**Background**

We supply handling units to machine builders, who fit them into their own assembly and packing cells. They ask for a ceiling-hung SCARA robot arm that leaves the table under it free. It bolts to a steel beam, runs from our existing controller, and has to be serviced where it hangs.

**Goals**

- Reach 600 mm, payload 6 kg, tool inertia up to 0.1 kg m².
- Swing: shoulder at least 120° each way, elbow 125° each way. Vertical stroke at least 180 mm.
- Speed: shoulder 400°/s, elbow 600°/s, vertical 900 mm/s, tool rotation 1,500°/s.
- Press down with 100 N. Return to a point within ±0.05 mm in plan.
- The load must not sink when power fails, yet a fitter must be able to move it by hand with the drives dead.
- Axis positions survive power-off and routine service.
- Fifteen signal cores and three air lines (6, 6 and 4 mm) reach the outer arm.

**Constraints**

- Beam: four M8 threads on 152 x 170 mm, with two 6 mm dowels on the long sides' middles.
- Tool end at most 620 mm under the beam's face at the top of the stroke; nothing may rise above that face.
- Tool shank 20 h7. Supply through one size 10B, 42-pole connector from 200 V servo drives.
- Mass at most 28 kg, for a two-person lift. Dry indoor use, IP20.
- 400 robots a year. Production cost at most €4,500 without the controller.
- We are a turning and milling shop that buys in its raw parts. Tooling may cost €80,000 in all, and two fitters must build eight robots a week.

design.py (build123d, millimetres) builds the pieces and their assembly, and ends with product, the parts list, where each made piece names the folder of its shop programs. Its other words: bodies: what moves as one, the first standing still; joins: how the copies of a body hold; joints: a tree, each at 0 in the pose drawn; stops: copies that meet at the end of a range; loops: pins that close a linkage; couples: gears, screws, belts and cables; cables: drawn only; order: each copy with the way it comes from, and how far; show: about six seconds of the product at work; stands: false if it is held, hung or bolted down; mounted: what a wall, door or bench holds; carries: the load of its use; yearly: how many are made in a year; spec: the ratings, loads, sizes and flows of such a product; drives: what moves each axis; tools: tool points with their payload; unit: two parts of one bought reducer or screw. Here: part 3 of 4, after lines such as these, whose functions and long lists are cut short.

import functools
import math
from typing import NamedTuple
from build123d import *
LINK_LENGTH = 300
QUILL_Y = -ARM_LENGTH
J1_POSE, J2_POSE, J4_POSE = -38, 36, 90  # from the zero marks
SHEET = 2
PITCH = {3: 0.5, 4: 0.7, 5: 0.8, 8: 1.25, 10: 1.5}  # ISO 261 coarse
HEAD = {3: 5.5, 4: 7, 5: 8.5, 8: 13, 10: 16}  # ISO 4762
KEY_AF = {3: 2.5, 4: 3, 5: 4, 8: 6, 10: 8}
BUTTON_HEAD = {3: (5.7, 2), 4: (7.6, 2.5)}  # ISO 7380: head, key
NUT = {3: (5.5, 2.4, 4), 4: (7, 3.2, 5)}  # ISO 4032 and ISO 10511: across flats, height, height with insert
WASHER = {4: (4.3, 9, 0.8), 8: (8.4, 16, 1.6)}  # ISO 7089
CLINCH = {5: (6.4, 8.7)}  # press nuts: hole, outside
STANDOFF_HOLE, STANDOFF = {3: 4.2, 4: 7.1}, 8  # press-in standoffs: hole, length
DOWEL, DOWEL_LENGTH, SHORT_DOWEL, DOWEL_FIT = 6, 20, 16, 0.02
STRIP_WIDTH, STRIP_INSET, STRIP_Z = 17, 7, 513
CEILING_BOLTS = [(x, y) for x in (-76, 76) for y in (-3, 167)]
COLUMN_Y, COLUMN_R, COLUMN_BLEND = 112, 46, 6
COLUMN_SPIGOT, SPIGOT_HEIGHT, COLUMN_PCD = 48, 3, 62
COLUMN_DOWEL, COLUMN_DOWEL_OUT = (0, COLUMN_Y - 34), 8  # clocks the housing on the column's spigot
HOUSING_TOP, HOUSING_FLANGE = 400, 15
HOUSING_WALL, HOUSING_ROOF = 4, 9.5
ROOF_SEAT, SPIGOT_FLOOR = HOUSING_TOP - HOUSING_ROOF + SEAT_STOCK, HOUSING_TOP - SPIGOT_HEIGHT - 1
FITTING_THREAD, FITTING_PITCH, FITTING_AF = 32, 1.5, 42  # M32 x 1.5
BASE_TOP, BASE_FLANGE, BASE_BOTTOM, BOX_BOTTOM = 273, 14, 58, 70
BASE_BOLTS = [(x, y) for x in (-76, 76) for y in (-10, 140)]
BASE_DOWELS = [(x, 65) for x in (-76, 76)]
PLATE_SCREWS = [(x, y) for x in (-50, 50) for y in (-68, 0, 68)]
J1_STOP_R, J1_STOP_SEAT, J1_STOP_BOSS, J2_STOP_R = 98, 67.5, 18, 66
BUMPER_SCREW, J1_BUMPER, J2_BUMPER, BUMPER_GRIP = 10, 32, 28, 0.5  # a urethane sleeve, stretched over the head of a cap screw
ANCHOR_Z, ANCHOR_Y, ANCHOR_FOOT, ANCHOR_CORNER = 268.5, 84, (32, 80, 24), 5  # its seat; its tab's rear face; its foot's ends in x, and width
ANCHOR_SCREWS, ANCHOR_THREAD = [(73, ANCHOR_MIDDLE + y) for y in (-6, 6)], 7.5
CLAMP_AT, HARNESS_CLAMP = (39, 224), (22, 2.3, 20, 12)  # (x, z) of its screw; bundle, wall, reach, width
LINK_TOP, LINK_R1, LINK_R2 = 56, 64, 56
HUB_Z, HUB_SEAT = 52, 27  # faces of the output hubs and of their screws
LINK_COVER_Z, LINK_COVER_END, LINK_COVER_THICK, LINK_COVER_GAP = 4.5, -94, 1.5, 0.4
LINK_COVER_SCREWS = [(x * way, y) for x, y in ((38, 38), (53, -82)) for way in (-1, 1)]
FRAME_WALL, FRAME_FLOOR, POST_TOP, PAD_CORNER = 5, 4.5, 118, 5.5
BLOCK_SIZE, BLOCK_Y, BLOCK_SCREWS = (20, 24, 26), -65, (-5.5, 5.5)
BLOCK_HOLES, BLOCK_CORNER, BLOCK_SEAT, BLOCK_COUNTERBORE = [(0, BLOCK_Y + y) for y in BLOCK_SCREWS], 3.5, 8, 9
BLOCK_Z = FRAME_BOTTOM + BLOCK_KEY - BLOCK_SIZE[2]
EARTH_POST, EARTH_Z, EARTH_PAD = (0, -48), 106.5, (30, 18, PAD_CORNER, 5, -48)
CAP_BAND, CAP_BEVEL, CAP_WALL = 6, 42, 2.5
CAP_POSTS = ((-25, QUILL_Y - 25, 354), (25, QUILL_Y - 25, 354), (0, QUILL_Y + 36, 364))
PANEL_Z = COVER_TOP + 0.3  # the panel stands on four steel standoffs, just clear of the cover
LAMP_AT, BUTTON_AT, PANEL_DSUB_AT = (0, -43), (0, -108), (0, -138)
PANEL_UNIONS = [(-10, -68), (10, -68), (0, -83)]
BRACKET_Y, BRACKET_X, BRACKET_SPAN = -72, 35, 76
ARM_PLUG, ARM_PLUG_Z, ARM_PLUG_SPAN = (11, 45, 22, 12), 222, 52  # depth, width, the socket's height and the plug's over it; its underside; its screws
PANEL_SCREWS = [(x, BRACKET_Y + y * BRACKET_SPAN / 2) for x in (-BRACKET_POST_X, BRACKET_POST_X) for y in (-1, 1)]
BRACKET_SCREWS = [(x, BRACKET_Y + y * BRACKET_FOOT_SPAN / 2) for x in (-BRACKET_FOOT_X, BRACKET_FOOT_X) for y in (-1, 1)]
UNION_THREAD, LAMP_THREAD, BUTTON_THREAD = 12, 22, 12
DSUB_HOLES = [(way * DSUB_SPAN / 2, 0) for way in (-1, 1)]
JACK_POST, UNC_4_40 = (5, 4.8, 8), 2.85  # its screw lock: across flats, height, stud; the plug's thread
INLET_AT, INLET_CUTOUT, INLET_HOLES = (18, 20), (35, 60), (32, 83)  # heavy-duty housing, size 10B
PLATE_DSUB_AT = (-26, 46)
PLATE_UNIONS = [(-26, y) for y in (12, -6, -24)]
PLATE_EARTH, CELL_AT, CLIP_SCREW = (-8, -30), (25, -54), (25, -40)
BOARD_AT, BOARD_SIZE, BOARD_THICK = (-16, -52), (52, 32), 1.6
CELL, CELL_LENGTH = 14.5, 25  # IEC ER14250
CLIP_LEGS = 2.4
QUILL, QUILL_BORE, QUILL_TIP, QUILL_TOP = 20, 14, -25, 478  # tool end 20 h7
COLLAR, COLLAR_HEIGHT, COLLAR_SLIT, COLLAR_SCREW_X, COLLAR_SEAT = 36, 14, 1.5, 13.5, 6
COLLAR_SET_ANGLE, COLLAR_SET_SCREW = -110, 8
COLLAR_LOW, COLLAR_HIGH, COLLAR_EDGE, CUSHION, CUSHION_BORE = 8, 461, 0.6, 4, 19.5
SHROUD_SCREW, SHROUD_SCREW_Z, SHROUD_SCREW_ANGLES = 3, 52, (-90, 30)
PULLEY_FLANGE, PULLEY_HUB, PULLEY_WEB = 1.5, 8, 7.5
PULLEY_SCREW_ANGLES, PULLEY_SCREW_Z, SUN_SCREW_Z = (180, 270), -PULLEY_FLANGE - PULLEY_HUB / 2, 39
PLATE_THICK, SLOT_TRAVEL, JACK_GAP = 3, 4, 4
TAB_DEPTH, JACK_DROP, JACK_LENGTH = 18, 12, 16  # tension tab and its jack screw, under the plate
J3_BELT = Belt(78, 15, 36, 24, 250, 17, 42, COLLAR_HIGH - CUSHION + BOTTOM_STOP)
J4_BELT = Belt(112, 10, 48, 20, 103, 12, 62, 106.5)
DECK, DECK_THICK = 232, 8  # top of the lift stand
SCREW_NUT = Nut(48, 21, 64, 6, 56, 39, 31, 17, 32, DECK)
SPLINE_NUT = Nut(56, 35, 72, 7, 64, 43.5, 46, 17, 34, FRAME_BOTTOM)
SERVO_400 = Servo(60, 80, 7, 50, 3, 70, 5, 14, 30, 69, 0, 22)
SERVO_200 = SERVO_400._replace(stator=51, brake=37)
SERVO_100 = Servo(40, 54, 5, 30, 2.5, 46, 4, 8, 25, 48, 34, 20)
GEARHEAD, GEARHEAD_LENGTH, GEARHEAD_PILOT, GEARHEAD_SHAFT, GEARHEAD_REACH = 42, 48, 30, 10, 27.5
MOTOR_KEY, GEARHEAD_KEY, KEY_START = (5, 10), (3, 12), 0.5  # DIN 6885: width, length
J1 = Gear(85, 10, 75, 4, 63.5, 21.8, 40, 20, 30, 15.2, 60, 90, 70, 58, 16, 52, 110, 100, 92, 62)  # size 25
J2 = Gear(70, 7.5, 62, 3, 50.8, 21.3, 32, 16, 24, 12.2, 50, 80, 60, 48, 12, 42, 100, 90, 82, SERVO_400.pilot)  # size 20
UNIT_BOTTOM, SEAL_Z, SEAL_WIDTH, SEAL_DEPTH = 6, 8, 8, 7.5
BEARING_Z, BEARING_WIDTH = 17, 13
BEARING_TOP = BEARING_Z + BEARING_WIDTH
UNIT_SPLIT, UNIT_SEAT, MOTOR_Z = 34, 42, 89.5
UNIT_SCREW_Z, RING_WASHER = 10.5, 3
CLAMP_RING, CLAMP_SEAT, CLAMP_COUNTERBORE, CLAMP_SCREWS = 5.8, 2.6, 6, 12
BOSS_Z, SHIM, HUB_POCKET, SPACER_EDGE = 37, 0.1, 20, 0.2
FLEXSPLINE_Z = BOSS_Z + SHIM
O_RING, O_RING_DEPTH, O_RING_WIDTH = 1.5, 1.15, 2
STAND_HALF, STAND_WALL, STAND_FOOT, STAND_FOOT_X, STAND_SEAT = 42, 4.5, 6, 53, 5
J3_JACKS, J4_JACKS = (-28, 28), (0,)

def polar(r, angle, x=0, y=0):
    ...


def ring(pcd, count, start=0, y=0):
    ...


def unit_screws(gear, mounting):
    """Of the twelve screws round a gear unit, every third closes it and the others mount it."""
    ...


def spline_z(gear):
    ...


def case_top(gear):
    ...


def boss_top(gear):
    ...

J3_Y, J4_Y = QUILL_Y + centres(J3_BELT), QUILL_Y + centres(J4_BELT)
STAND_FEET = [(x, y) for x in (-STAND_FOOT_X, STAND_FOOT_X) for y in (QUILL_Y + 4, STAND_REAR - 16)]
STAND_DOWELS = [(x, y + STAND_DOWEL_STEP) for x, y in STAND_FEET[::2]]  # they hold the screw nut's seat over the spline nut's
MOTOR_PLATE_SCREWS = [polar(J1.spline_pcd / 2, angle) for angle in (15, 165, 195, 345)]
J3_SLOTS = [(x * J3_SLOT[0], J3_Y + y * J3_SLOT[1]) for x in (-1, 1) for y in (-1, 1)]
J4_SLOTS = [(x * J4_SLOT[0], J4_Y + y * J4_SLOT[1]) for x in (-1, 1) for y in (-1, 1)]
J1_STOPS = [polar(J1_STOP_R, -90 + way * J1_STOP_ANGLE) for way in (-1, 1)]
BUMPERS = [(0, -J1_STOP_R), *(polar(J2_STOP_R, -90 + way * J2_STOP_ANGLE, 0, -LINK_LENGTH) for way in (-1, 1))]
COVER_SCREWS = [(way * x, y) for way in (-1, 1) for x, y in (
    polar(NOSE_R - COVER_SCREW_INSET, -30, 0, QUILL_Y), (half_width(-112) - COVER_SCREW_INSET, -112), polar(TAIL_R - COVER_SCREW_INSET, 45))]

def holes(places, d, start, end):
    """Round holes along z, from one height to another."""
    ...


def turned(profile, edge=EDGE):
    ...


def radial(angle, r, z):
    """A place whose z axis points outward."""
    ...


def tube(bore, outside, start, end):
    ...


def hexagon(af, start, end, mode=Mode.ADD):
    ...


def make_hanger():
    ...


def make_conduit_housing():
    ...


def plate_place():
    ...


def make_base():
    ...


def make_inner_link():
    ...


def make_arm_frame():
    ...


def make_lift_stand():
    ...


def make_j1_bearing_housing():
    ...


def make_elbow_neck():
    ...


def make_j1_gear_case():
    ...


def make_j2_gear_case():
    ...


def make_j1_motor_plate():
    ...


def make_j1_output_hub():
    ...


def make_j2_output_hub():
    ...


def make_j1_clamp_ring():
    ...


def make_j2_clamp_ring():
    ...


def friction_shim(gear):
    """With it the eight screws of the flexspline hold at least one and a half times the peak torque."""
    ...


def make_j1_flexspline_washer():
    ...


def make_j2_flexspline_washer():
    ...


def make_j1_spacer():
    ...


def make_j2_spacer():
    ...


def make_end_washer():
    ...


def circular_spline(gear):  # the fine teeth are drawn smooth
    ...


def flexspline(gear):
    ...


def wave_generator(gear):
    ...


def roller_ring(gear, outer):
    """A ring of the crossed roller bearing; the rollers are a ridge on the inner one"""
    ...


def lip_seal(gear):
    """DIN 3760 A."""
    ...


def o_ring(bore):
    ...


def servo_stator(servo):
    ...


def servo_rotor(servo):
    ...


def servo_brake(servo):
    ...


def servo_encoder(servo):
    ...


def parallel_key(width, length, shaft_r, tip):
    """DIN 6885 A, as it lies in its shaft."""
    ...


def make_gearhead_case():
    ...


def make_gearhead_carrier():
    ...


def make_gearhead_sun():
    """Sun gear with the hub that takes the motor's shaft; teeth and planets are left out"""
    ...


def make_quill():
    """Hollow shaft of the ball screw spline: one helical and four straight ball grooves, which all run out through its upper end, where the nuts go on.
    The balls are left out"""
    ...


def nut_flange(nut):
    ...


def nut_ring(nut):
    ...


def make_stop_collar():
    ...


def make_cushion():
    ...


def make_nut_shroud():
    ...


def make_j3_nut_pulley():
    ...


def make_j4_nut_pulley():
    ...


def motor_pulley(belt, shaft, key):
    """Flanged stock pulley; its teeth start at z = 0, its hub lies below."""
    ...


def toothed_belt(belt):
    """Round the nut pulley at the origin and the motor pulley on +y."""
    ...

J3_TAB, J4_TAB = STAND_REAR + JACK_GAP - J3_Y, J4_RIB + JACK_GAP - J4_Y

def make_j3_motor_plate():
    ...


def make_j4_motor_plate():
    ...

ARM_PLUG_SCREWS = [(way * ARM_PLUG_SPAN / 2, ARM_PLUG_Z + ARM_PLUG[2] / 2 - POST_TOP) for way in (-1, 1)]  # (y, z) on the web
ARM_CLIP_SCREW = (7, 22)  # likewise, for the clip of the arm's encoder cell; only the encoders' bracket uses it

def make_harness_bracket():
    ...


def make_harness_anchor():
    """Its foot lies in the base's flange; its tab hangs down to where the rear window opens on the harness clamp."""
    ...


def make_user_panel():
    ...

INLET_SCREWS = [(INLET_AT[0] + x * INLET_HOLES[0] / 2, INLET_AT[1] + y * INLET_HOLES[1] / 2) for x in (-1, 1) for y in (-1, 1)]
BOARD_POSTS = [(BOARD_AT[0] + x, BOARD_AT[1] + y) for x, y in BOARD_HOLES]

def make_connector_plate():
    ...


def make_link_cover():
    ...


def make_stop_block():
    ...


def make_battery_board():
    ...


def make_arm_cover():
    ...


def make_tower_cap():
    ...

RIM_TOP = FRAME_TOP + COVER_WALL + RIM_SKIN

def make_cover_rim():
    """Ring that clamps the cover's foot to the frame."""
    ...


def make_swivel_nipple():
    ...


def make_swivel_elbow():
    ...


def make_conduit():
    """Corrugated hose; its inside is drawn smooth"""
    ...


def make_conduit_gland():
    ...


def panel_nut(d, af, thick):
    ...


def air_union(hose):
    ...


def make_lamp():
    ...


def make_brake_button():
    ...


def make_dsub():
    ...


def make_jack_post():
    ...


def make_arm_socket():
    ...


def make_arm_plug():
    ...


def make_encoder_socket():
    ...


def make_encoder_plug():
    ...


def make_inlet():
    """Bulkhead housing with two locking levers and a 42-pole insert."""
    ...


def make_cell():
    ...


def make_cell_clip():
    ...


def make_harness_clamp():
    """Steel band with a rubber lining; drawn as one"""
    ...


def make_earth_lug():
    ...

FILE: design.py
def bumper(outside):
    """Solid urethane, which the screw's head backs over its whole height."""
    with BuildPart() as sleeve:
        add(turned(tube(HEAD[BUMPER_SCREW] - BUMPER_GRIP, outside, 0, BUMPER_SCREW)))
    return sleeve.part


# ======== Fasteners: the head bears on z = 0, the shank points down

def shank(d, length):
    return [(0, -length), (0.38 * d, -length), (d / 2, 0.12 * d - length), (d / 2, 0)]


@functools.cache
def cap_screw(d, length):
    with BuildPart() as screw:
        add(turned(shank(d, length) + [(HEAD[d] / 2, 0), (HEAD[d] / 2, d, d / 10), (0, d)], 0))
        hexagon(KEY_AF[d], 0.45 * d, d, Mode.SUBTRACT)
    return screw.part


@functools.cache
def button_screw(d, length):
    head, key = BUTTON_HEAD[d]
    with BuildPart() as screw:
        add(turned(shank(d, length) + [(head / 2, 0), (head / 2, 0.08 * d), (0.4 * head, 0.36 * d), (0.42 * d, 0.55 * d), (0, 0.55 * d)], 0))
        hexagon(key, 0.2 * d, 0.55 * d, Mode.SUBTRACT)
    return screw.part


def make_jack_screw():
    with BuildPart() as screw:
        add(turned(shank(4, JACK_LENGTH) + [(0, 0)], 0))
        hexagon(7, 0, 2.8)
    return screw.part


def set_screw(d, length):
    with BuildPart() as screw:
        add(turned(shank(d, length) + [(0, 0)], 0))
        hexagon(d / 2, -0.4 * d, 0, Mode.SUBTRACT)
    return screw.part


def make_tapping_screw():
    with BuildPart() as screw:
        add(turned([(0, -13), (0.3, -13), (1.45, -10.7), (1.45, 0), (2.75, 0), (2.75, 1.4), (1.8, 2.4), (0, 2.4)], 0))
        for angle in (0, 90):
            with Locations(Location((0, 0, 2.4), (0, 0, angle))):
                Box(3, 0.7, 3, mode=Mode.SUBTRACT)
    return screw.part


def plain(bore, outside, height):
    """A washer, standoff or dowel."""
    with BuildPart() as piece:
        add(turned(tube(bore, outside, 0, height), 0 if bore else 0.6))
    return piece.part


def lock_nut(d):
    """ISO 10511, with its nylon insert."""
    af, metal, height = NUT[d]
    with BuildPart() as nut:
        hexagon(af, 0, metal)
        add(turned([(0, metal), (0.47 * af, metal), (0.47 * af, height, 0.5), (0, height)], 0))
        holes([(0, 0)], d, 0, height)
    return nut.part


def clinch_nut(d):
    hole, outside = CLINCH[d]
    with BuildPart() as nut:
        add(turned([(d / 2, -0.9), (hole / 2, -0.9), (hole / 2, 0), (outside / 2, 0), (outside / 2, 2), (d / 2, 2)], 0))
    return nut.part


# ======== Where the pieces lie

FLIP = Rot(180, 0, 0)
BASE = Pos(0, 0, -QUILL_TIP)
LINK = BASE * Rot(0, 0, J1_POSE)
ARM = LINK * Pos(0, -LINK_LENGTH, 0) * Rot(0, 0, J2_POSE)
NOSE = ARM * Pos(0, QUILL_Y, 0)
J1_CASE, J1_OUT = BASE * Pos(0, 0, HUB_Z), LINK * Pos(0, 0, HUB_Z)
J2_CASE, J2_OUT = ARM * Pos(0, 0, HUB_Z), LINK * Pos(0, -LINK_LENGTH, HUB_Z)
UNITS = ((J1, J1_CASE), (J2, J2_CASE))
J1_MOTOR, J2_MOTOR = J1_CASE * Pos(0, 0, MOTOR_Z), J2_CASE * Pos(0, 0, MOTOR_Z) * Rot(0, 0, 180)
J3_PLATE_AT, J4_PLATE_AT = ARM * Pos(0, J3_Y, DECK), ARM * Pos(0, J4_Y, POST_TOP)
J3_MOTOR, GEARHEAD_AT = J3_PLATE_AT * Rot(0, 180, 0), J4_PLATE_AT * Pos(0, 0, PLATE_THICK)
J3_CASE = J3_MOTOR * Rot(0, 0, 180)  # its sockets face the quill, between the stand's two side windows
J4_MOTOR = GEARHEAD_AT * Pos(0, 0, GEARHEAD_LENGTH)
J3_PULLEY, J4_PULLEY = ARM * Pos(0, J3_Y, J3_BELT.z) * Rot(0, 0, 180), ARM * Pos(0, J4_Y, J4_BELT.z)
PLATE = BASE * plate_place()
PANEL = ARM * Pos(0, 0, PANEL_Z)
BRACKETS = [ARM * Pos(0, BRACKET_Y, POST_TOP) * Rot(0, 0, angle) for angle in (180, 0)]
CLIPS = [PLATE * Pos(*CLIP_SCREW, 0) * FLIP,  # of the encoder cells, in the base and in the arm
         BRACKETS[0] * Location(Plane((BRACKET_X, *ARM_CLIP_SCREW), x_dir=(0, 0, -1), z_dir=(-1, 0, 0)))]
ENCODER_PLUG_AT, ARM_PLUG_AT = [place * Pos(BRACKET_X, 0, ARM_PLUG_Z - POST_TOP) for place in BRACKETS]  # encoders; motors and brakes
CLAMP = BASE * Location(Plane((CLAMP_AT[0], ANCHOR_Y, CLAMP_AT[1]), x_dir=(0, 0, -1), z_dir=(0, 1, 0)))
JACKS = [p * Pos(x, tab, -JACK_DROP) * Rot(-90, 0, 0) for p, tab, jacks in ((J3_PLATE_AT, J3_TAB, J3_JACKS), (J4_PLATE_AT, J4_TAB, J4_JACKS)) for x in jacks]
DSUBS = [PLATE * Pos(*PLATE_DSUB_AT, SHEET) * Rot(0, 0, 90), PANEL * Pos(*PANEL_DSUB_AT, SHEET)]
COLLARS = [NOSE * Pos(0, 0, z) * Rot(0, 0, angle) for z, angle in ((COLLAR_LOW, 0), (COLLAR_HIGH, 0))]


def down(frame, places, z):
    """Places for fasteners that point down, their heads at z."""
    return [frame * Pos(x, y, z) for x, y in places]


def up(frame, places, z):
    return [place * FLIP for place in down(frame, places, z)]


if __name__ == "__main__":
    stator, rotor, encoder = servo_stator(SERVO_400), servo_rotor(SERVO_400), servo_encoder(SERVO_400)
    motor_key = parallel_key(*MOTOR_KEY, SERVO_400.shaft / 2, -SERVO_400.shaft_length)
    end_washer, motor_ring, collar, cushion = make_end_washer(), o_ring(SERVO_400.pilot), make_stop_collar(), make_cushion()
    washer_4, washer_8, dowel = plain(*WASHER[4]), plain(*WASHER[8]), plain(0, DOWEL, DOWEL_LENGTH)
    standoff_3, standoff_4, nut_5, bracket = plain(3, STANDOFF_HOLE[3], STANDOFF), plain(4, STANDOFF_HOLE[4], STANDOFF), clinch_nut(5), make_harness_bracket()
    short_dowel, jack_post, collar_screw = plain(0, DOWEL, SHORT_DOWEL), make_jack_post(), set_screw(4, COLLAR_SET_SCREW)
    lock_3, lock_4, jack_nut, j2_bumper = lock_nut(3), lock_nut(4), panel_nut(4, *NUT[4][:2]), bumper(J2_BUMPER)
    jack_screw, tapping_screw, pulley_screw, shroud_screw = make_jack_screw(), make_tapping_screw(), set_screw(4, 6), set_screw(SHROUD_SCREW, 3)
    union_6, union_4, thin_nut, dsub, lug = air_union(6), air_union(4), panel_nut(UNION_THREAD, 14, 3), make_dsub(), make_earth_lug()
    cell, cell_clip = make_cell(), make_cell_clip()

    assembly = Compound(children=[
        BASE * make_hanger(),  # Hanger-1
        *[p * washer_8 for p in up(BASE, CEILING_BOLTS, STRIP_Z)],  # Ceiling washer
        *[p * cap_screw(8, 35) for p in up(BASE, CEILING_BOLTS, STRIP_Z - WASHER[8][2])],  # Ceiling screw
        BASE * make_conduit_housing(),  # Conduit housing-1
        *[p * cap_screw(8, 25) for p in up(BASE, ring(COLUMN_PCD, 6, y=COLUMN_Y), ROOF_SEAT)],  # Column screw
        BASE * Pos(*COLUMN_DOWEL, HOUSING_TOP - COLUMN_DOWEL_OUT) * dowel,  # Column dowel-1
        *[p * dowel for p in down(BASE, BASE_DOWELS, BASE_TOP - DOWEL_LENGTH / 2)],  # Base dowel
        BASE * Pos(0, 0, HOUSING_TOP) * make_swivel_nipple(),  # Swivel nipple-1
        LINK * Pos(0, 0, HOUSING_TOP) * make_swivel_elbow(),  # Swivel elbow-1
        LINK * make_conduit(),  # Conduit-1
        BASE * make_base(),  # Base-1
        *[p * washer_8 for p in up(BASE, BASE_BOLTS, BASE_TOP - BASE_FLANGE)],  # Base washer
        *[p * cap_screw(8, 30) for p in up(BASE, BASE_BOLTS, BASE_TOP - BASE_FLANGE - WASHER[8][2])],  # Base screw
        *[p * cap_screw(8, 16) for p in up(BASE, J1_STOPS, J1_STOP_SEAT)],  # J1 stop screw
        BASE * Pos(0, 0, ANCHOR_Z) * make_harness_anchor(),  # Harness anchor-1
        *[p * button_screw(4, 8) for p in down(BASE, ANCHOR_SCREWS, ANCHOR_Z + SHEET)],  # Anchor screw
        CLAMP * Pos(0, 0, -SHEET) * FLIP * nut_5,  # Anchor nut-1
        CLAMP * make_harness_clamp(),  # Harness clamp-1
        CLAMP * Pos(0, 0, CLIP_LEGS) * cap_screw(5, 10),  # Harness clamp screw-1

        PLATE * make_connector_plate(),  # Connector plate-1
        *[p * button_screw(4, 10) for p in down(PLATE, PLATE_SCREWS, SHEET)],  # Connector plate screw
        PLATE * Pos(*INLET_AT, SHEET) * make_inlet(),  # Robot connector-1
        *[p * cap_screw(4, 12) for p in down(PLATE, INLET_SCREWS, SHEET + 4)],  # Connector screw
        *[p * standoff_3 for p in up(PLATE, BOARD_POSTS, SHEET)],  # Board standoff
        PLATE * Pos(*BOARD_AT, SHEET - STANDOFF) * FLIP * make_battery_board(),  # Battery board-1
        *[p * button_screw(3, 6) for p in up(PLATE, BOARD_POSTS, SHEET - STANDOFF - BOARD_THICK)],  # Board screw
        *[p * Pos(0, CLIP_SCREW[1] - CELL_AT[1], CELL / 2 + 1.2) * Rot(0, 90, 0) * cell for p in CLIPS],  # Encoder cell
        *[p * cell_clip for p in CLIPS],  # Cell clip
        *[p * Pos(0, 0, -SHEET) * FLIP * button_screw(4, 10) for p in CLIPS],  # Cell clip screw
        *[p * lug for p in up(PLATE, [PLATE_EARTH], 0) + down(ARM, [EARTH_POST], EARTH_Z)],  # Earth lug
        PLATE * Pos(*PLATE_EARTH, SHEET) * button_screw(4, 10),  # Earth stud-1
        *[p * lock_4 for p in up(PLATE, INLET_SCREWS, 0) + up(PLATE, [CLIP_SCREW], -CLIP_LEGS) + up(PLATE, [PLATE_EARTH], -0.8) + [CLIPS[1] * Pos(0, 0, CLIP_LEGS)]],  # Lock nut
        ARM * Pos(*EARTH_POST, EARTH_Z + 0.8) * button_screw(4, 6),  # Earth screw-1

        J1_CASE * make_j1_bearing_housing(),  # J1 bearing housing-1
        J1_CASE * Pos(0, 0, SEAL_Z) * lip_seal(J1),  # J1 lip seal-1
        J1_CASE * Pos(0, 0, BEARING_Z) * roller_ring(J1, True),  # J1 bearing outer ring-1
        J1_OUT * Pos(0, 0, BEARING_Z) * roller_ring(J1, False),  # J1 bearing inner ring-1
        J1_OUT * make_j1_output_hub(),  # J1 output hub-1
        J1_OUT * Pos(0, 0, BEARING_TOP) * make_j1_clamp_ring(),  # J1 clamp ring-1
        *[p * cap_screw(3, 8) for p in down(J1_OUT, ring(J1.clamp_pcd, CLAMP_SCREWS, 15), BEARING_TOP + CLAMP_SEAT)],  # J1 clamp screw
        J1_OUT * Pos(0, 0, BOSS_Z) * friction_shim(J1),  # J1 friction shim-1
        J1_OUT * Pos(0, 0, FLEXSPLINE_Z) * flexspline(J1),  # J1 flexspline-1
        J1_OUT * Pos(0, 0, boss_top(J1)) * make_j1_flexspline_washer(),  # J1 flexspline washer-1
        *[p * cap_screw(4, 16) for p in down(J1_OUT, ring(J1.boss_pcd, 8), boss_top(J1) + RING_WASHER)],  # J1 flexspline screw
        J1_CASE * Pos(0, 0, UNIT_SPLIT - O_RING_DEPTH / 2) * o_ring(J1.race),  # J1 case O-ring-1
        J1_CASE * make_j1_gear_case(),  # J1 gear case-1
        J1_CASE * Pos(0, 0, spline_z(J1)) * circular_spline(J1),  # J1 circular spline-1
        *[p * cap_screw(4, 20) for p in up(J1_CASE, ring(J1.spline_pcd, 12), spline_z(J1))],  # J1 spline screw
        J1_CASE * Pos(0, 0, spline_z(J1)) * wave_generator(J1),  # J1 wave generator-1
        J1_CASE * Pos(0, 0, spline_z(J1) + J1.generator) * make_j1_spacer(),  # J1 spacer-1
        J1_CASE * Pos(0, 0, case_top(J1) - O_RING_DEPTH / 2) * o_ring(J1.mouth),  # J1 plate O-ring-1
        J1_CASE * make_j1_motor_plate(),  # J1 motor plate-1
        *[p * cap_screw(4, 20) for p in down(J1_CASE, MOTOR_PLATE_SCREWS, MOTOR_Z)],  # J1 plate screw
        J1_MOTOR * stator,  # J1 motor stator-1
        J1_MOTOR * rotor,  # J1 motor rotor-1
        J1_MOTOR * Pos(0, 0, SERVO_400.stator) * encoder,  # J1 encoder-1
        *[p * cap_screw(4, 35) for p in up(LINK, ring(J1.hub_pcd, J1.hub_screws), HUB_SEAT)],  # J1 hub screw

        LINK * make_inner_link(),  # Inner link-1
        LINK * Pos(0, 0, LINK_COVER_Z - LINK_COVER_THICK) * make_link_cover(),  # Link cover-1
        *[p * button_screw(3, 8) for p in up(LINK, LINK_COVER_SCREWS, LINK_COVER_Z - LINK_COVER_THICK)],  # Link cover screw
        LINK * Pos(*BUMPERS[0], LINK_TOP) * bumper(J1_BUMPER),  # J1 bumper-1
        LINK * Pos(*BUMPERS[0], LINK_TOP) * cap_screw(BUMPER_SCREW, 16),  # J1 bumper screw-1
        *[p * j2_bumper for p in down(LINK, BUMPERS[1:], LINK_TOP)],  # J2 bumper
        *[p * cap_screw(BUMPER_SCREW, 16) for p in down(LINK, BUMPERS[1:], LINK_TOP)],  # J2 bumper screw

        J2_CASE * make_elbow_neck(),  # Elbow neck-1
        J2_CASE * Pos(0, 0, SEAL_Z) * lip_seal(J2),  # J2 lip seal-1
        J2_CASE * Pos(0, 0, BEARING_Z) * roller_ring(J2, True),  # J2 bearing outer ring-1
        J2_OUT * Pos(0, 0, BEARING_Z) * roller_ring(J2, False),  # J2 bearing inner ring-1
        J2_OUT * make_j2_output_hub(),  # J2 output hub-1
        J2_OUT * Pos(0, 0, BEARING_TOP) * make_j2_clamp_ring(),  # J2 clamp ring-1
        *[p * cap_screw(3, 8) for p in down(J2_OUT, ring(J2.clamp_pcd, CLAMP_SCREWS, 15), BEARING_TOP + CLAMP_SEAT)],  # J2 clamp screw
        J2_OUT * Pos(0, 0, BOSS_Z) * friction_shim(J2),  # J2 friction shim-1
        J2_OUT * Pos(0, 0, FLEXSPLINE_Z) * flexspline(J2),  # J2 flexspline-1
        J2_OUT * Pos(0, 0, boss_top(J2)) * make_j2_flexspline_washer(),  # J2 flexspline washer-1
        *[p * cap_screw(3, 12) for p in down(J2_OUT, ring(J2.boss_pcd, 8), boss_top(J2) + RING_WASHER)],  # J2 flexspline screw
        J2_CASE * Pos(0, 0, UNIT_SPLIT - O_RING_DEPTH / 2) * o_ring(J2.race),  # J2 case O-ring-1
        J2_CASE * make_j2_gear_case(),  # J2 gear case-1
        J2_CASE * Pos(0, 0, spline_z(J2)) * circular_spline(J2),  # J2 circular spline-1
        *[p * cap_screw(3, 16) for p in up(J2_CASE, ring(J2.spline_pcd, 12), spline_z(J2))],  # J2 spline screw
        J2_CASE * Pos(0, 0, spline_z(J2)) * Rot(0, 0, 180) * wave_generator(J2),  # J2 wave generator-1
        J2_CASE * Pos(0, 0, spline_z(J2) + J2.generator) * make_j2_spacer(),  # J2 spacer-1
        J2_MOTOR * stator,  # J2 motor stator-1
        J2_MOTOR * rotor,  # J2 motor rotor-1
        J2_MOTOR * Pos(0, 0, SERVO_400.stator) * encoder,  # J2 encoder-1
        *[p * cap_screw(4, 35) for p in up(LINK, ring(J2.hub_pcd, J2.hub_screws, y=-LINK_LENGTH), HUB_SEAT)],  # J2 hub screw

        *[p * motor_key for p in (J1_MOTOR, J2_MOTOR, J3_MOTOR)],  # Motor key
        *[case * Pos(0, 0, spline_z(gear) - RING_WASHER) * end_washer for gear, case in UNITS],  # End washer

        *[case * Pos(0, 0, spline_z(gear) - RING_WASHER) * FLIP * cap_screw(5, 12) for gear, case in UNITS],  # End screw
        *[case * Pos(0, 0, MOTOR_Z - O_RING_DEPTH / 2) * motor_ring for gear, case in UNITS],  # Motor O-ring
        *[p * cap_screw(5, 16) for gear, case in UNITS for p in down(case, ring(SERVO_400.pcd, 4, 45), MOTOR_Z + SERVO_400.flange)],  # Motor screw
        *[p * cap_screw(4, 30) for gear, case in UNITS for p in up(case, unit_screws(gear, False), UNIT_SCREW_Z)],  # Case screw
        *[p * cap_screw(4, 40) for gear, case in UNITS for p in up(case, unit_screws(gear, True), UNIT_SCREW_Z)],  # Unit screw

        ARM * make_arm_frame(),  # Arm frame-1
        ARM * Pos(0, BLOCK_Y, BLOCK_Z) * make_stop_block(),  # Stop block-1
        *[p * cap_screw(5, 30) for p in up(ARM, BLOCK_HOLES, BLOCK_Z + BLOCK_SEAT)],  # Stop block screw

        NOSE * Pos(0, 0, SPLINE_NUT.z) * nut_flange(SPLINE_NUT),  # Spline nut bearing-1
        NOSE * Pos(0, 0, SPLINE_NUT.z) * nut_ring(SPLINE_NUT),  # Spline nut-1
        *[p * button_screw(4, 16) for p in up(NOSE, ring(SPLINE_NUT.pcd, 6), SPLINE_NUT.z)],  # Spline nut screw
        NOSE * make_nut_shroud(),  # Nut shroud-1
        *[NOSE * radial(angle, SPLINE_NUT.body / 2 + 3, SHROUD_SCREW_Z) * shroud_screw for angle in SHROUD_SCREW_ANGLES],  # Shroud screw
        NOSE * make_j4_nut_pulley(),  # J4 nut pulley-1
        NOSE * Pos(0, 0, J4_BELT.z + 1) * toothed_belt(J4_BELT),  # J4 belt-1
        J4_PULLEY * motor_pulley(J4_BELT, GEARHEAD_SHAFT, GEARHEAD_KEY),  # J4 motor pulley-1
        J4_PLATE_AT * make_j4_motor_plate(),  # J4 motor plate-1
        GEARHEAD_AT * make_gearhead_case(),  # Gearhead case-1
        GEARHEAD_AT * make_gearhead_carrier(),  # Gearhead carrier-1
        GEARHEAD_AT * make_gearhead_sun(),  # Gearhead sun-1
        GEARHEAD_AT * radial(0, SERVO_100.shaft / 2 + 6, SUN_SCREW_Z) * pulley_screw,  # Gearhead set screw-1
        GEARHEAD_AT * parallel_key(*GEARHEAD_KEY, GEARHEAD_SHAFT / 2, PULLEY_HUB - GEARHEAD_REACH),  # Gearhead key-1
        *[p * button_screw(4, 10) for p in up(J4_PLATE_AT, ring(SERVO_100.pcd, 4, 45), 0)],  # Gearhead screw
        J4_MOTOR * servo_stator(SERVO_100),  # J4 motor stator-1
        J4_MOTOR * servo_rotor(SERVO_100),  # J4 motor rotor-1
        J4_MOTOR * Pos(0, 0, SERVO_100.stator) * servo_brake(SERVO_100),  # J4 brake-1
        J4_MOTOR * Pos(0, 0, SERVO_100.stator + SERVO_100.brake) * servo_encoder(SERVO_100),  # J4 encoder-1
        *[p * cap_screw(4, 12) for p in down(J4_MOTOR, ring(SERVO_100.pcd, 4, 45), SERVO_100.flange)],  # J4 motor screw

        ARM * make_lift_stand(),  # Lift stand-1
        *[p * short_dowel for p in down(ARM, STAND_DOWELS, POST_TOP + STAND_FOOT - SHORT_DOWEL)],  # Stand dowel
        *[p * cap_screw(5, 16) for p in down(ARM, STAND_FEET, POST_TOP + STAND_FOOT)],  # Stand screw
        NOSE * Pos(0, 0, SCREW_NUT.z) * nut_flange(SCREW_NUT),  # Screw nut bearing-1
        NOSE * Pos(0, 0, SCREW_NUT.z) * nut_ring(SCREW_NUT),  # Screw nut-1
        *[p * cap_screw(4, 12) for p in down(NOSE, ring(SCREW_NUT.pcd, 6), DECK + SCREW_NUT.flange_thick)],  # Screw nut screw
        NOSE * make_j3_nut_pulley(),  # J3 nut pulley-1
        NOSE * Pos(0, 0, J3_BELT.z + 1) * toothed_belt(J3_BELT),  # J3 belt-1
        J3_PULLEY * motor_pulley(J3_BELT, SERVO_200.shaft, MOTOR_KEY),  # J3 motor pulley-1
        J3_PLATE_AT * make_j3_motor_plate(),  # J3 motor plate-1
        *[p * nut_5 for p in down(J3_PLATE_AT, ring(SERVO_200.pcd, 4, 45), PLATE_THICK)],  # J3 motor nut
        J3_CASE * servo_stator(SERVO_200),  # J3 motor stator-1
        J3_MOTOR * servo_rotor(SERVO_200),  # J3 motor rotor-1
        J3_CASE * Pos(0, 0, SERVO_200.stator) * servo_brake(SERVO_200),  # J3 brake-1
        J3_CASE * Pos(0, 0, SERVO_200.stator + SERVO_200.brake) * servo_encoder(SERVO_200),  # J3 encoder-1
        *[p * cap_screw(5, 12) for p in down(J3_MOTOR, ring(SERVO_200.pcd, 4, 45), SERVO_200.flange)],  # J3 motor screw

        *[p * cap_screw(4, 16) for nut in (SCREW_NUT, SPLINE_NUT) for p in down(NOSE, ring(nut.ring_pcd, 6), nut.z + nut.ring_above + PULLEY_WEB)],  # Nut pulley screw
        *[p * radial(angle, shaft / 2 + 6, PULLEY_SCREW_Z) * pulley_screw for p, shaft in ((J3_PULLEY, SERVO_200.shaft), (J4_PULLEY, GEARHEAD_SHAFT)) for angle in PULLEY_SCREW_ANGLES],  # Pulley set screw
        *[p * washer_4 for slots, z in ((J3_SLOTS, DECK), (J4_SLOTS, POST_TOP)) for p in down(ARM, slots, z + PLATE_THICK)],  # Motor plate washer
        *[p * cap_screw(4, 12) for slots, z in ((J3_SLOTS, DECK), (J4_SLOTS, POST_TOP)) for p in down(ARM, slots, z + PLATE_THICK + WASHER[4][2])],  # Motor plate screw
        *[p * Pos(0, 0, JACK_LENGTH - JACK_GAP) * jack_screw for p in JACKS],  # Jack screw
        *[p * Pos(0, 0, PLATE_THICK) * jack_nut for p in JACKS],  # Jack nut

        NOSE * make_quill(),  # Quill-1
        *[p * collar for p in COLLARS],  # Stop collar
        *[p * Pos(COLLAR_SCREW_X, -COLLAR_SEAT, COLLAR_HEIGHT / 2) * Rot(90, 0, 0) * cap_screw(4, 12) for p in COLLARS],  # Collar screw
        *[p * radial(COLLAR_SET_ANGLE, QUILL / 2 + COLLAR_SET_SCREW, COLLAR_HEIGHT / 2) * collar_screw for p in COLLARS],  # Collar set screw
        *[NOSE * Pos(0, 0, z) * cushion for z in (COLLAR_LOW + COLLAR_HEIGHT, COLLAR_HIGH - CUSHION)],  # Cushion

        *[p * bracket for p in BRACKETS],  # Harness bracket
        *[p * standoff_4 for p in down(PANEL, PANEL_SCREWS, -STANDOFF)],  # Panel standoff
        ARM_PLUG_AT * make_arm_socket(),  # Arm socket-1
        ARM_PLUG_AT * make_arm_plug(),  # Arm plug-1
        ENCODER_PLUG_AT * make_encoder_socket(),  # Encoder socket-1
        ENCODER_PLUG_AT * make_encoder_plug(),  # Encoder plug-1
        *[p * Pos(BRACKET_X + SHEET, y, z) * Rot(0, 90, 0) * button_screw(3, 8) for p in BRACKETS for y, z in ARM_PLUG_SCREWS],  # Arm socket screw
        *[p * cap_screw(4, 10) for p in down(ARM, BRACKET_SCREWS, POST_TOP + SHEET)],  # Bracket screw
        ARM * make_arm_cover(),  # Arm cover-1
        ARM * make_tower_cap(),  # Tower cap-1
        *[ARM * Pos(x, y, z + CAP_WALL) * tapping_screw for x, y, z in CAP_POSTS],  # Cap screw
        ARM * make_cover_rim(),  # Cover rim-1
        *[p * washer_4 for p in down(ARM, COVER_SCREWS, RIM_TOP)],  # Cover washer
        *[p * button_screw(4, 12) for p in down(ARM, COVER_SCREWS, RIM_TOP + WASHER[4][2])],  # Cover screw

        PANEL * make_user_panel(),  # User panel-1
        *[p * button_screw(4, 8) for p in down(PANEL, PANEL_SCREWS, SHEET)],  # Panel screw
        PANEL * Pos(0, 0, SHEET) * make_conduit_gland(),  # Conduit gland-1
        PANEL * Pos(0, 0, -6) * panel_nut(FITTING_THREAD, 38, 6),  # Gland nut-1
        PANEL * Pos(*LAMP_AT, SHEET) * make_lamp(),  # Lamp-1
        PANEL * Pos(*LAMP_AT, -6) * panel_nut(LAMP_THREAD, 27, 6),  # Lamp nut-1
        PANEL * Pos(*BUTTON_AT, SHEET) * make_brake_button(),  # Brake button-1
        *[p * union_6 for p in down(PLATE, PLATE_UNIONS[:2], SHEET) + down(PANEL, PANEL_UNIONS[:2], SHEET)],  # Air union 6
        *[p * union_4 for p in down(PLATE, PLATE_UNIONS[2:], SHEET) + down(PANEL, PANEL_UNIONS[2:], SHEET)],  # Air union 4
        *[p * thin_nut for p in down(PLATE, PLATE_UNIONS, -3) + down(PANEL, PANEL_UNIONS + [BUTTON_AT], -3)],  # Thin nut
        *[p * dsub for p in DSUBS],  # User socket
        *[p * jack_post for socket in DSUBS for p in down(socket, DSUB_HOLES, 1)],  # Socket screw
        *[p * lock_3 for socket in DSUBS for p in up(socket, DSUB_HOLES, -SHEET)],  # Socket nut
    ])


# ======== The product

def spot(frame, x=0, y=0, z=0):
    return [round(v, 3) for v in (frame * Pos(x, y, z)).position]


def heading(frame, x, y, z):
    return [round(v, 5) for v in ((frame * Pos(x, y, z)).position - frame.position).normalized()]


def copies(name, count, first=1):
    return [f"{name}-{k}" for k in range(first, first + count)]


def one(*names):
    return [f"{name}-1" for name in names]


def made(name, material, finish):
    return {name: {"folder": name.lower().replace(" ", "_"), "material": material, "finish": finish}}


def unit(bought, material, finish, grams, *threads, **more):
    return {"bought": bought, "material": material, "finish": finish, "grams": grams, **({"threads": list(threads)} if threads else {}), **more}


def thread(d, start, end, at=(0, 0), male=False, pitch=None):
    return {"male": male, "d": d, "pitch": pitch or PITCH[d], "from": [*at, start], "to": [*at, end]}


def servo_pieces(axis, servo, bought, stator_g, rotor_g, brake_g=0):
    tip = -servo.shaft_length
    return {f"{axis} motor stator": unit(bought, "aluminium", "black paint", stator_g),
            f"{axis} motor rotor": unit(bought, "steel", "bright steel", rotor_g, *([thread(5, tip, tip + 11)] if servo.shaft > 10 else [])),
            f"{axis} encoder": unit(bought, "PBT-GF30", "dark grey plastic", servo.side + 10),
            **({f"{axis} brake": unit(bought, "steel", "black steel", brake_g)} if servo.brake else {})}


def gear_pieces(axis, gear, reducer, grams, bearing, ring_grams):
    return {f"{axis} circular spline": unit(reducer, "cast iron", "grey steel", grams[0]),
            f"{axis} flexspline": unit(reducer, "alloy steel", "bright steel", grams[1]),
            f"{axis} wave generator": unit(reducer, "bearing steel", "bright steel", grams[2]),
            f"{axis} bearing outer ring": unit(bearing, "bearing steel", "ground steel", ring_grams[0]),
            f"{axis} bearing inner ring": unit(bearing, "bearing steel", "ground steel", ring_grams[1]),
            f"{axis} lip seal": unit(f"rotary shaft seal {gear.hub} x {gear.hub + 15} x 8, type A, NBR", "rubber NBR", "black rubber", 22),
            f"{axis} friction shim": unit(f"diamond-coated friction shim {gear.boss_bore + 1} x {gear.boss - 1} x {SHIM}, friction 0.5", "steel", "grey steel", 0.5),
            f"{axis} case O-ring": {"bought": f"ORING {gear.race}x1.5"},
            **made(f"{axis} gear case", "aluminium 6061-T6", "aluminium"), **made(f"{axis} output hub", "steel C45", "blackened steel"),
            **made(f"{axis} clamp ring", "steel C45", "blackened steel"), **made(f"{axis} flexspline washer", "steel C45", "blackened steel"),
            **made(f"{axis} spacer", "steel C45", "blackened steel")}


def nut_pieces(name, nut, bought, grams):
    return {name: unit(bought, "bearing steel", "bright steel", grams[0], *[thread(4, nut.ring_above, nut.ring_above - 9.5, at) for at in ring(nut.ring_pcd, 6)]),
            f"{name} bearing": unit(bought, "bearing steel", "grey steel", grams[1])}


def cross_thread(shaft, angle, z):
    return {"male": False, "d": 4, "pitch": PITCH[4], "from": [*polar(shaft / 2, angle), z], "to": [*polar(shaft / 2 + 6, angle), z]}


def ear_thread(y):
    return {"male": False, "d": 3, "pitch": PITCH[3], "from": [0, y, ARM_PLUG[2] / 2], "to": [-6, y, ARM_PLUG[2] / 2]}


def plug_pieces(name, key):
    return {f"{name} socket": unit(ARM_PLUG_NAME.format(key), "PA6 V0", "white plastic", 14, *[ear_thread(y) for y, _ in ARM_PLUG_SCREWS]),
            f"{name} plug": unit(ARM_PLUG_NAME.format(key), "PA6 V0", "white plastic", 12)}


def pulley_piece(belt, shaft, grams):
    threads = [cross_thread(shaft, angle, PULLEY_SCREW_Z) for angle in PULLEY_SCREW_ANGLES]
    return unit(f"timing pulley HTD 5M, {belt.small} teeth, {belt.width} mm belt, bore {shaft}, keyway", "aluminium 6061", "aluminium", grams, *threads)


STANDARD_PARTS = {
    "ISO4762 M10x16": ["J1 bumper screw", "J2 bumper screw"],
    "ISO4762 M8x35": ["Ceiling screw"], "ISO4762 M8x30": ["Base screw"], "ISO4762 M8x25": ["Column screw"], "ISO4762 M8x16": ["J1 stop screw"],
    "ISO4762 M5x30": ["Stop block screw"], "ISO4762 M5x16": ["Motor screw", "Stand screw"], "ISO4762 M5x12": ["End screw", "J3 motor screw"], "ISO4762 M5x10": ["Harness clamp screw"],
    "ISO4762 M4x40": ["Unit screw"], "ISO4762 M4x35": ["J1 hub screw", "J2 hub screw"], "ISO4762 M4x30": ["Case screw"],
    "ISO4762 M4x20": ["J1 spline screw", "J1 plate screw"], "ISO4762 M4x16": ["J1 flexspline screw", "Nut pulley screw"],
    "ISO4762 M4x12": ["J4 motor screw", "Screw nut screw", "Motor plate screw", "Collar screw", "Connector screw"], "ISO4762 M4x10": ["Bracket screw"],
    "ISO4762 M3x16": ["J2 spline screw"], "ISO4762 M3x12": ["J2 flexspline screw"], "ISO4762 M3x8": ["J1 clamp screw", "J2 clamp screw"],
    "ISO7380 M4x16": ["Spline nut screw"], "ISO7380 M4x12": ["Cover screw"],
    "ISO7380 M4x10": ["Connector plate screw", "Gearhead screw", "Earth stud", "Cell clip screw"], "ISO7380 M4x8": ["Panel screw", "Anchor screw"],
    "ISO7380 M4x6": ["Earth screw"], "ISO7380 M3x8": ["Link cover screw", "Arm socket screw"], "ISO7380 M3x6": ["Board screw"],
    "ISO4017 M4x16": ["Jack screw"], "ISO4026 M4x8": ["Collar set screw"], "ISO4026 M4x6": ["Pulley set screw", "Gearhead set screw"], "ISO4026 M3x3": ["Shroud screw"],
    "TAPPING 2.9x13": ["Cap screw"], "ISO4032 M4": ["Jack nut"], "ISO10511 M4": ["Lock nut"], "ISO10511 M3": ["Socket nut"],
    "ISO7089 M8": ["Ceiling washer", "Base washer"], "ISO7089 M4": ["Motor plate washer", "Cover washer"],
    "ISO2338 6x20": ["Base dowel", "Column dowel"], "ISO2338 6x16": ["Stand dowel"], "CLINCH M5": ["J3 motor nut", "Anchor nut"],
    "STANDOFF M4x8": ["Panel standoff"], "STANDOFF M3x8": ["Board standoff"], "ORING 62x1.5": ["J1 plate O-ring"], "ORING 50x1.5": ["Motor O-ring"]}
SERVO_NAME = "AC servo motor {} W 200 V, {} N m, 6000 rpm at most, {} mm flange, shaft seal, absolute encoder"
BALL_SPLINE = "ball screw spline 20 x 20, hollow shaft 503 long, two rotary nuts"
GEARHEAD_NAME = "planetary gearbox 42 mm, 5 to 1, 9 N m, 3 arcmin"
SWIVEL_NAME = "corrugated conduit NW29, 345 long, with swivelling 90 deg elbow M32 x 1.5"
ARM_PLUG_NAME = "wire-to-wire connector, 20 poles, 4.2 mm pitch, latching, key {}, 250 V 9 A"
SILVER = "#c9cacd paint"

PIECES = {
    **made("Hanger", "aluminium A356", SILVER), **made("Conduit housing", "aluminium A356", SILVER), **made("Base", "aluminium A356", SILVER),
    **made("Inner link", "aluminium A356", SILVER), **made("Arm frame", "aluminium A356", SILVER), **made("Lift stand", "aluminium A356", "aluminium"),
    **made("J1 bearing housing", "aluminium 6061-T6", "aluminium"), **made("Elbow neck", "aluminium 6061-T6", "aluminium"),
    **made("Nut shroud", "aluminium 6061-T6", "aluminium"), **made("Stop block", "aluminium 6061-T6", "aluminium"),
    **made("J3 nut pulley", "aluminium 6061-T6", "aluminium"), **made("J4 nut pulley", "aluminium 6061-T6", "aluminium"),
    **made("J1 motor plate", "aluminium 6061-T6", "aluminium"), **made("Harness anchor", "steel DC01", "zinc steel"),
    **made("End washer", "steel C45", "blackened steel"), **made("Stop collar", "steel C45", "nickel steel"),
    **made("J3 motor plate", "steel DC01", "zinc steel"), **made("J4 motor plate", "steel DC01", "zinc steel"), **made("Harness bracket", "steel DC01", "zinc steel"),
    **made("User panel", "steel DC01", "zinc steel"), **made("Connector plate", "steel DC01", "zinc steel"), **made("Link cover", "aluminium 5052-H32", "#8f9092 paint"),
    **made("Arm cover", "PC-ABS", "#f4f4f4 plastic"), **made("Tower cap", "PC-ABS", "#0d5cb6 plastic"), **made("Cover rim", "PC-ABS", "#0d5cb6 plastic"),
    **made("Battery board", "FR4", "green"),
    **gear_pieces("J1", J1, "strain wave reducer for the shoulder, high-torque 85 mm three-part set, bored 14, 80 to 1, 82 N m, 178 N m peak", (210, 84, 126), "crossed roller bearing 60 x 90 x 13, split outer ring", (174, 126)),
    **gear_pieces("J2", J2, "strain wave reducer for the elbow, 70 mm three-part set, bored 14, 50 to 1, 25 N m", (130, 56, 84), "crossed roller bearing 50 x 80 x 13, split outer ring", (157, 113)),
    **servo_pieces("J1", SERVO_400, SERVO_NAME.format(400, 1.27, 60), 880, 250), **servo_pieces("J2", SERVO_400, SERVO_NAME.format(400, 1.27, 60), 880, 250),
    **servo_pieces("J3", SERVO_200, SERVO_NAME.format(200, 0.64, 60) + ", spring-applied brake 24 V 1.3 N m", 620, 210, 330),
    **servo_pieces("J4", SERVO_100, SERVO_NAME.format(100, 0.32, 40) + ", spring-applied brake 24 V 0.32 N m", 300, 80, 200),
    "Gearhead case": unit(GEARHEAD_NAME, "steel", "black steel", 230, *[thread(4, a, b, at) for a, b in ((0, 8.5), (GEARHEAD_LENGTH, GEARHEAD_LENGTH - 9)) for at in ring(SERVO_100.pcd, 4, 45)]),
    "Gearhead carrier": unit(GEARHEAD_NAME, "steel", "bright steel", 80), "Gearhead sun": unit(GEARHEAD_NAME, "steel", "bright steel", 40, cross_thread(SERVO_100.shaft, 0, SUN_SCREW_Z)),
    "Quill": unit(BALL_SPLINE, "bearing steel", "bright steel", 610),
    **nut_pieces("Screw nut", SCREW_NUT, BALL_SPLINE, (310, 170)), **nut_pieces("Spline nut", SPLINE_NUT, BALL_SPLINE, (520, 340)),
    "J3 motor pulley": pulley_piece(J3_BELT, SERVO_200.shaft, 52), "J4 motor pulley": pulley_piece(J4_BELT, GEARHEAD_SHAFT, 32),
    "J3 belt": unit("timing belt round-tooth 5 mm, 15 wide, endless, 390 long, 78 teeth", "rubber", "black rubber", 22, flexible=True),
    "J4 belt": unit("timing belt round-tooth 5 mm, 10 wide, endless, 560 long, 112 teeth", "rubber", "black rubber", 21, flexible=True),
    "Motor key": unit("parallel key DIN 6885 A 5 x 5 x 10", "steel", "bright steel", 2), "Gearhead key": unit("parallel key DIN 6885 A 3 x 3 x 12", "steel", "bright steel", 1),
    "J1 bumper": unit("urethane sleeve 15.5 x 32 x 10, 95 Shore A", "TPU", "black plastic", 7),
    "J2 bumper": unit("urethane sleeve 15.5 x 28 x 10, 95 Shore A", "TPU", "black plastic", 5), "Cushion": unit("urethane washer 19.5 x 30 x 4", "TPU", "black plastic", 2),
    "Swivel nipple": unit(SWIVEL_NAME, "PA6", "black plastic", 25, thread(FITTING_THREAD, 0, -HOUSING_ROOF, male=True, pitch=FITTING_PITCH)),
    "Swivel elbow": unit(SWIVEL_NAME, "PA6", "black plastic", 75), "Conduit": unit(SWIVEL_NAME, "PA6", "black plastic", 60),
    "Conduit gland": unit("swivelling conduit gland NW29 with strain relief for the lines, M32 x 1.5", "PA6", "black plastic", 45, thread(FITTING_THREAD, 0, -12, male=True, pitch=FITTING_PITCH)),
    "Gland nut": unit("lock nut M32 x 1.5", "PA6", "black plastic", 4, thread(FITTING_THREAD, 0, 6, pitch=FITTING_PITCH)),
    "Lamp": unit("LED indicator 22 mm, amber, 24 V 0.5 W", "PC", "#f0641e plastic", 16, thread(LAMP_THREAD, 0, -20, male=True, pitch=FITTING_PITCH)),
    "Lamp nut": unit("lock nut M22 x 1.5", "PA6", "black plastic", 2, thread(LAMP_THREAD, 0, 6, pitch=FITTING_PITCH)),
    "Brake button": unit("momentary push button 12 mm, two poles, 24 V 2 A", "brass", "nickel", 9, thread(BUTTON_THREAD, 0, -16, male=True, pitch=1)),
    "Air union 6": unit("push-in bulkhead union for 6 mm tube, M12 x 1, 10 bar", "brass", "nickel", 16, thread(UNION_THREAD, 0, -14, male=True, pitch=1)),
    "Air union 4": unit("push-in bulkhead union for 4 mm tube, M12 x 1, 10 bar", "brass", "nickel", 18, thread(UNION_THREAD, 0, -14, male=True, pitch=1)),
    "Thin nut": unit("panel nut M12 x 1", "brass", "nickel", 1.3, thread(UNION_THREAD, 0, 3, pitch=1)),
    "User socket": unit("D-sub socket, 15 pins, 3 A", "steel", "nickel", 9),
    "Socket screw": unit("D-sub jack post, 4-40 UNC inside, M3 x 8 stud", "brass", "nickel", 1.2, thread(3, 0, -JACK_POST[2], male=True)),
    **plug_pieces("Arm", "A"), **plug_pieces("Encoder", "B"),
    "Harness clamp": unit("rubber-lined harness clamp for a 22 mm bundle, hole 5.3", "steel", "black rubber", 11),
    "Robot connector": unit("heavy-duty bulkhead connector size 10B, 42 poles and earth, 250 V 10 A", "aluminium", "grey paint", 190),
    "Encoder cell": unit("lithium thionyl chloride cell ER14250, 3.6 V 1.2 Ah, with lead and plug", "steel", "#7a3fa0 plastic", 10),
    "Cell clip": unit("nylon P-clip 14 mm", "PA6", "white plastic", 1), "Earth lug": unit("ring terminal M4, 1.5 mm2", "copper", "tin", 1),
    **{name: {"bought": size} for size, names in STANDARD_PARTS.items() for name in names}}
PIECES["Ceiling screw"]["hosted"] = True
for name in ("Ceiling screw", "Base screw", "J1 stop screw", "Cover screw", "Panel screw", "Connector plate screw", "Link cover screw", "Collar screw"):
    PIECES[name]["finish"] = "zinc steel"


def output_copies(axis):
    gear = J1 if axis == "J1" else J2
    return (one(*[f"{axis} {name}" for name in ("bearing inner ring", "output hub", "clamp ring", "friction shim", "flexspline", "flexspline washer")])
            + copies(f"{axis} clamp screw", CLAMP_SCREWS) + copies(f"{axis} flexspline screw", 8) + copies(f"{axis} hub screw", gear.hub_screws))


def rotor_copies(k):
    return one(f"J{k} motor rotor", f"J{k} wave generator", f"J{k} spacer") + [f"{name}-{k}" for name in ("Motor key", "End washer", "End screw")]


BODIES = {
    "base": one("Base", "Hanger", "Conduit housing"),
    "inner link": one("Inner link", "Link cover", "J1 bumper", "J1 bumper screw") + copies("Link cover screw", 4) + copies("J2 bumper", 2) + copies("J2 bumper screw", 2)
                  + output_copies("J1") + output_copies("J2"),
    "outer arm": one("Arm frame", "Elbow neck", "J2 lip seal", "J2 bearing outer ring", "J2 case O-ring", "J2 gear case", "J2 circular spline", "J2 motor stator", "J2 encoder",
                     "Stop block", "Spline nut bearing", "Nut shroud", "J4 belt", "J4 motor plate", "Gearhead case", "J4 motor stator", "J4 brake", "J4 encoder", "Lift stand",
                     "Screw nut bearing", "J3 belt", "J3 motor plate", "J3 motor stator", "J3 brake", "J3 encoder", "Arm cover", "Tower cap", "Cover rim", "User panel",
                     "Conduit gland", "Gland nut", "Lamp", "Lamp nut", "Brake button", "Earth screw", "Arm socket", "Arm plug", "Encoder socket", "Encoder plug")
                 + [copy for entry in (("J2 spline screw", 12), ("Motor O-ring", 1, 2), ("Motor screw", 4, 5), ("Case screw", 4, 5), ("Unit screw", 8, 9), ("Stop block screw", 2),
                                       ("Spline nut screw", 6), ("Shroud screw", 2), ("Gearhead screw", 4), ("J4 motor screw", 4), ("Stand screw", 4), ("Screw nut screw", 6),
                                       ("J3 motor screw", 4), ("J3 motor nut", 4), ("Motor plate washer", 8), ("Motor plate screw", 8), ("Jack screw", 3), ("Jack nut", 3),
                                       ("Harness bracket", 2), ("Panel standoff", 4), ("Stand dowel", 2), ("Arm socket screw", 4), ("Cover washer", 6),
                                       ("Bracket screw", 4), ("Cap screw", 3), ("Cover screw", 6), ("Panel screw", 4), ("Air union 6", 2, 3), ("Air union 4", 1, 2), ("Thin nut", 4, 4),
                                       ("User socket", 1, 2), ("Socket screw", 2, 3), ("Socket nut", 2, 3), ("Earth lug", 1, 2),
                                       ("Encoder cell", 1, 2), ("Cell clip", 1, 2), ("Cell clip screw", 1, 2), ("Lock nut", 1, 7)) for copy in copies(*entry)],
    "spline nut": one("Spline nut", "J4 nut pulley") + copies("Nut pulley screw", 6, 7),
    "quill": one("Quill") + copies("Stop collar", 2) + copies("Collar screw", 2) + copies("Collar set screw", 2) + copies("Cushion", 2),
    "screw nut": one("Screw nut", "J3 nut pulley") + copies("Nut pulley screw", 6),
    "J1 rotor": rotor_copies(1), "J2 rotor": rotor_copies(2),
    "J3 rotor": one("J3 motor rotor", "J3 motor pulley") + ["Motor key-3"] + copies("Pulley set screw", 2),
    "J4 carrier": one("Gearhead carrier", "Gearhead key", "J4 motor pulley") + copies("Pulley set screw", 2, 3),
    "J4 rotor": one("J4 motor rotor", "Gearhead sun", "Gearhead set screw"),
    "swivel": one("Swivel elbow", "Conduit")}


def hinge(name, on, moves, frame, z=0, **more):
    return {"name": name, "type": "hinge", "on": on, "moves": moves, "at": spot(frame, z=z), "axis": [0, 0, 1], **more}


ABOVE, BELOW, BEHIND, AHEAD = [0, 0, 1], [0, 0, -1], [0, 1, 0], [0, -1, 0]


def put(names, way=None, travel=60):
    names = [names] if isinstance(names, str) else names
    return {"put": names, **({"from": way, "travel": travel} if way else {})}


def group(name, *steps):
    return {"group": name, "steps": list(steps)}


def motor_copies(axis):
    return one(f"{axis} motor stator", f"{axis} motor rotor", f"{axis} encoder", *[f"{axis} brake"] * (axis in ("J3", "J4")))


def gear_unit_steps(k, housing, motor):
    """The round flexspline goes into the circular spline first; the wave generator follows last, on its motor, turned slowly until it slips in."""
    axis, first = f"J{k}", 4 * k - 3
    motor_screws = put(copies("Motor screw", 4, first), ABOVE, 120)
    if k == 1:
        flange = [put("Motor O-ring-1", BELOW), put("J1 motor plate-1", BELOW), motor_screws]
        closing = [put("J1 plate O-ring-1", ABOVE), put("@J1 motor", ABOVE), put(copies("J1 plate screw", 4), ABOVE, 120)]
    else:
        flange, closing = [], [put("Motor O-ring-2", ABOVE), put("@J2 motor", ABOVE), motor_screws]
    return [
        group(f"{axis} motor", put(motor_copies(axis)), put(f"{axis} spacer-1", BELOW), put(f"Motor key-{k}", heading(motor, 1, 0, 0)), *flange,
              put(f"{axis} wave generator-1", BELOW), put(f"End washer-{k}", BELOW), put(f"End screw-{k}", BELOW)),
        group(f"{axis} case", put(f"{axis} gear case-1"), put(f"{axis} circular spline-1", BELOW), put(copies(f"{axis} spline screw", 12), BELOW)),
        group(f"{axis} unit", put(housing), put(f"{axis} lip seal-1", ABOVE), put(one(f"{axis} bearing outer ring", f"{axis} bearing inner ring"), ABOVE),
              put(f"{axis} output hub-1", BELOW), put(f"{axis} clamp ring-1", ABOVE), put(copies(f"{axis} clamp screw", CLAMP_SCREWS), ABOVE),
              put(f"{axis} friction shim-1", ABOVE), put(f"{axis} flexspline-1", ABOVE), put(f"{axis} flexspline washer-1", ABOVE),
              put(copies(f"{axis} flexspline screw", 8), ABOVE), put(f"{axis} case O-ring-1", ABOVE), put(f"@{axis} case", ABOVE), put(copies("Case screw", 4, first), BELOW),
              *closing)]


def set_screw_steps(name, first, frame, angles):
    return [put(f"{name}-{first + k}", heading(frame, *polar(1, angle), 0), 40) for k, angle in enumerate(angles)]


def collar_steps(k):
    return [put(f"Collar screw-{k}", ARM_FRONT), *set_screw_steps("Collar set screw", k, NOSE, [COLLAR_SET_ANGLE])]


ARM_REAR, ARM_FRONT = heading(ARM, 0, 1, 0), heading(ARM, 0, -1, 0)
BRACKET_PLUGS = list(zip(("Encoder", "Arm"), BRACKETS))
CELL_STEPS = [put("Cell clip-2", heading(BRACKETS[0], -1, 0, 0)), put("Cell clip screw-2", heading(BRACKETS[0], 1, 0, 0)),
              put("Lock nut-7", heading(BRACKETS[0], -1, 0, 0)), put("Encoder cell-2", BELOW)]
# Every screw without a lock nut goes in with medium threadlocker, but for those in plastic and on the earth lug.
# The cover screws get 0.5 N m, so that the plastic doesn't creep under their washers.
# The screw nut is run from its transfer sleeve onto the quill's open upper end; its flange is tightened after the quill has been run through its stroke.
# The harness comes made up in its conduit. Its lower ends are fed through the housing, clamped, and snapped into the connectors while the rear plate is off.
# For service the tower's cap comes off first, and the panel is unscrewed, unplugged and swung aside with the conduit; the cover then lifts right off,
# and the panel can go back on to jog the arm or to change the arm's encoder cell.
ORDER = [
    *gear_unit_steps(1, "J1 bearing housing-1", J1_MOTOR), *gear_unit_steps(2, "Elbow neck-1", J2_MOTOR),
    group("rear plate", put("Connector plate-1"), put(copies("Board standoff", 4), BEHIND), put("Robot connector-1", BEHIND), put(copies("Connector screw", 4), BEHIND),
          put(copies("Air union 6", 2) + ["Air union 4-1", "User socket-1"], BEHIND), put(copies("Thin nut", 3), AHEAD), put(copies("Socket screw", 2), BEHIND),
          put(copies("Socket nut", 2), AHEAD), put(one("Earth stud", "Cell clip screw"), BEHIND), put(["Earth lug-1", "Cell clip-1"], AHEAD),
          put(copies("Lock nut", 6), AHEAD), put("Encoder cell-1", [-1, 0, 0]),
          put("Battery board-1", AHEAD), put(copies("Board screw", 4), AHEAD)),
    group("anchor", put("Harness anchor-1"), put("Anchor nut-1", AHEAD, 10)),
    group("base", put("Base-1"), put(copies("J1 stop screw", 2), BELOW), put("@J1 unit", BELOW, 200), put(copies("Unit screw", 8), BELOW),
          put("@anchor", ABOVE), put(copies("Anchor screw", 2), ABOVE)),
    group("housing", put("Conduit housing-1"), put(copies("Base dowel", 2), BELOW)),
    group("link", put("Inner link-1"), put(["J1 bumper screw-1"] + copies("J2 bumper screw", 2), ABOVE), put(["J1 bumper-1"] + copies("J2 bumper", 2), ABOVE)),
    *[group(f"jack {k}", put(f"Jack screw-{k}"), put(f"Jack nut-{k}", ARM_FRONT, 20)) for k in (1, 2, 3)],
    group("J4 drive", put(one("Gearhead case", "Gearhead carrier", "Gearhead sun")), put(motor_copies("J4"), ABOVE), put(copies("J4 motor screw", 4), ABOVE, 130),
          put(one("Gearhead key", "Gearhead set screw"), heading(ARM, 1, 0, 0), 30), put("J4 motor plate-1", BELOW), put(copies("Gearhead screw", 4), BELOW), put("J4 motor pulley-1", BELOW),
          *set_screw_steps("Pulley set screw", 3, J4_PULLEY, PULLEY_SCREW_ANGLES), put("@jack 3", ARM_REAR)),
    group("J3 plate", put("J3 motor plate-1"), put(copies("J3 motor nut", 4), ABOVE, 10)),
    group("lift", put("Lift stand-1"), put("@J3 plate", ABOVE), put(copies("Motor plate washer", 4), ABOVE), put(copies("Motor plate screw", 4), ABOVE),
          put(["@jack 1", "@jack 2"], ARM_REAR), put(motor_copies("J3"), BELOW, 160), put(copies("J3 motor screw", 4), BELOW, 130), put("Motor key-3", heading(J3_MOTOR, 1, 0, 0)),
          put("J3 motor pulley-1", ABOVE), *set_screw_steps("Pulley set screw", 1, J3_PULLEY, PULLEY_SCREW_ANGLES)),
    *[group(f"bracket {k}", put(f"Harness bracket-{k}"), put(copies("Panel standoff", 2, 2 * k - 1), BELOW, 10), put(f"{name} socket-1", heading(place, -1, 0, 0)),
            put(copies("Arm socket screw", 2, 2 * k - 1), heading(place, 1, 0, 0)), *CELL_STEPS * (k == 1)) for k, (name, place) in enumerate(BRACKET_PLUGS, 1)],
    group("cover", put("Arm cover-1"), put("Tower cap-1", ABOVE), put(copies("Cap screw", 3), ABOVE)),
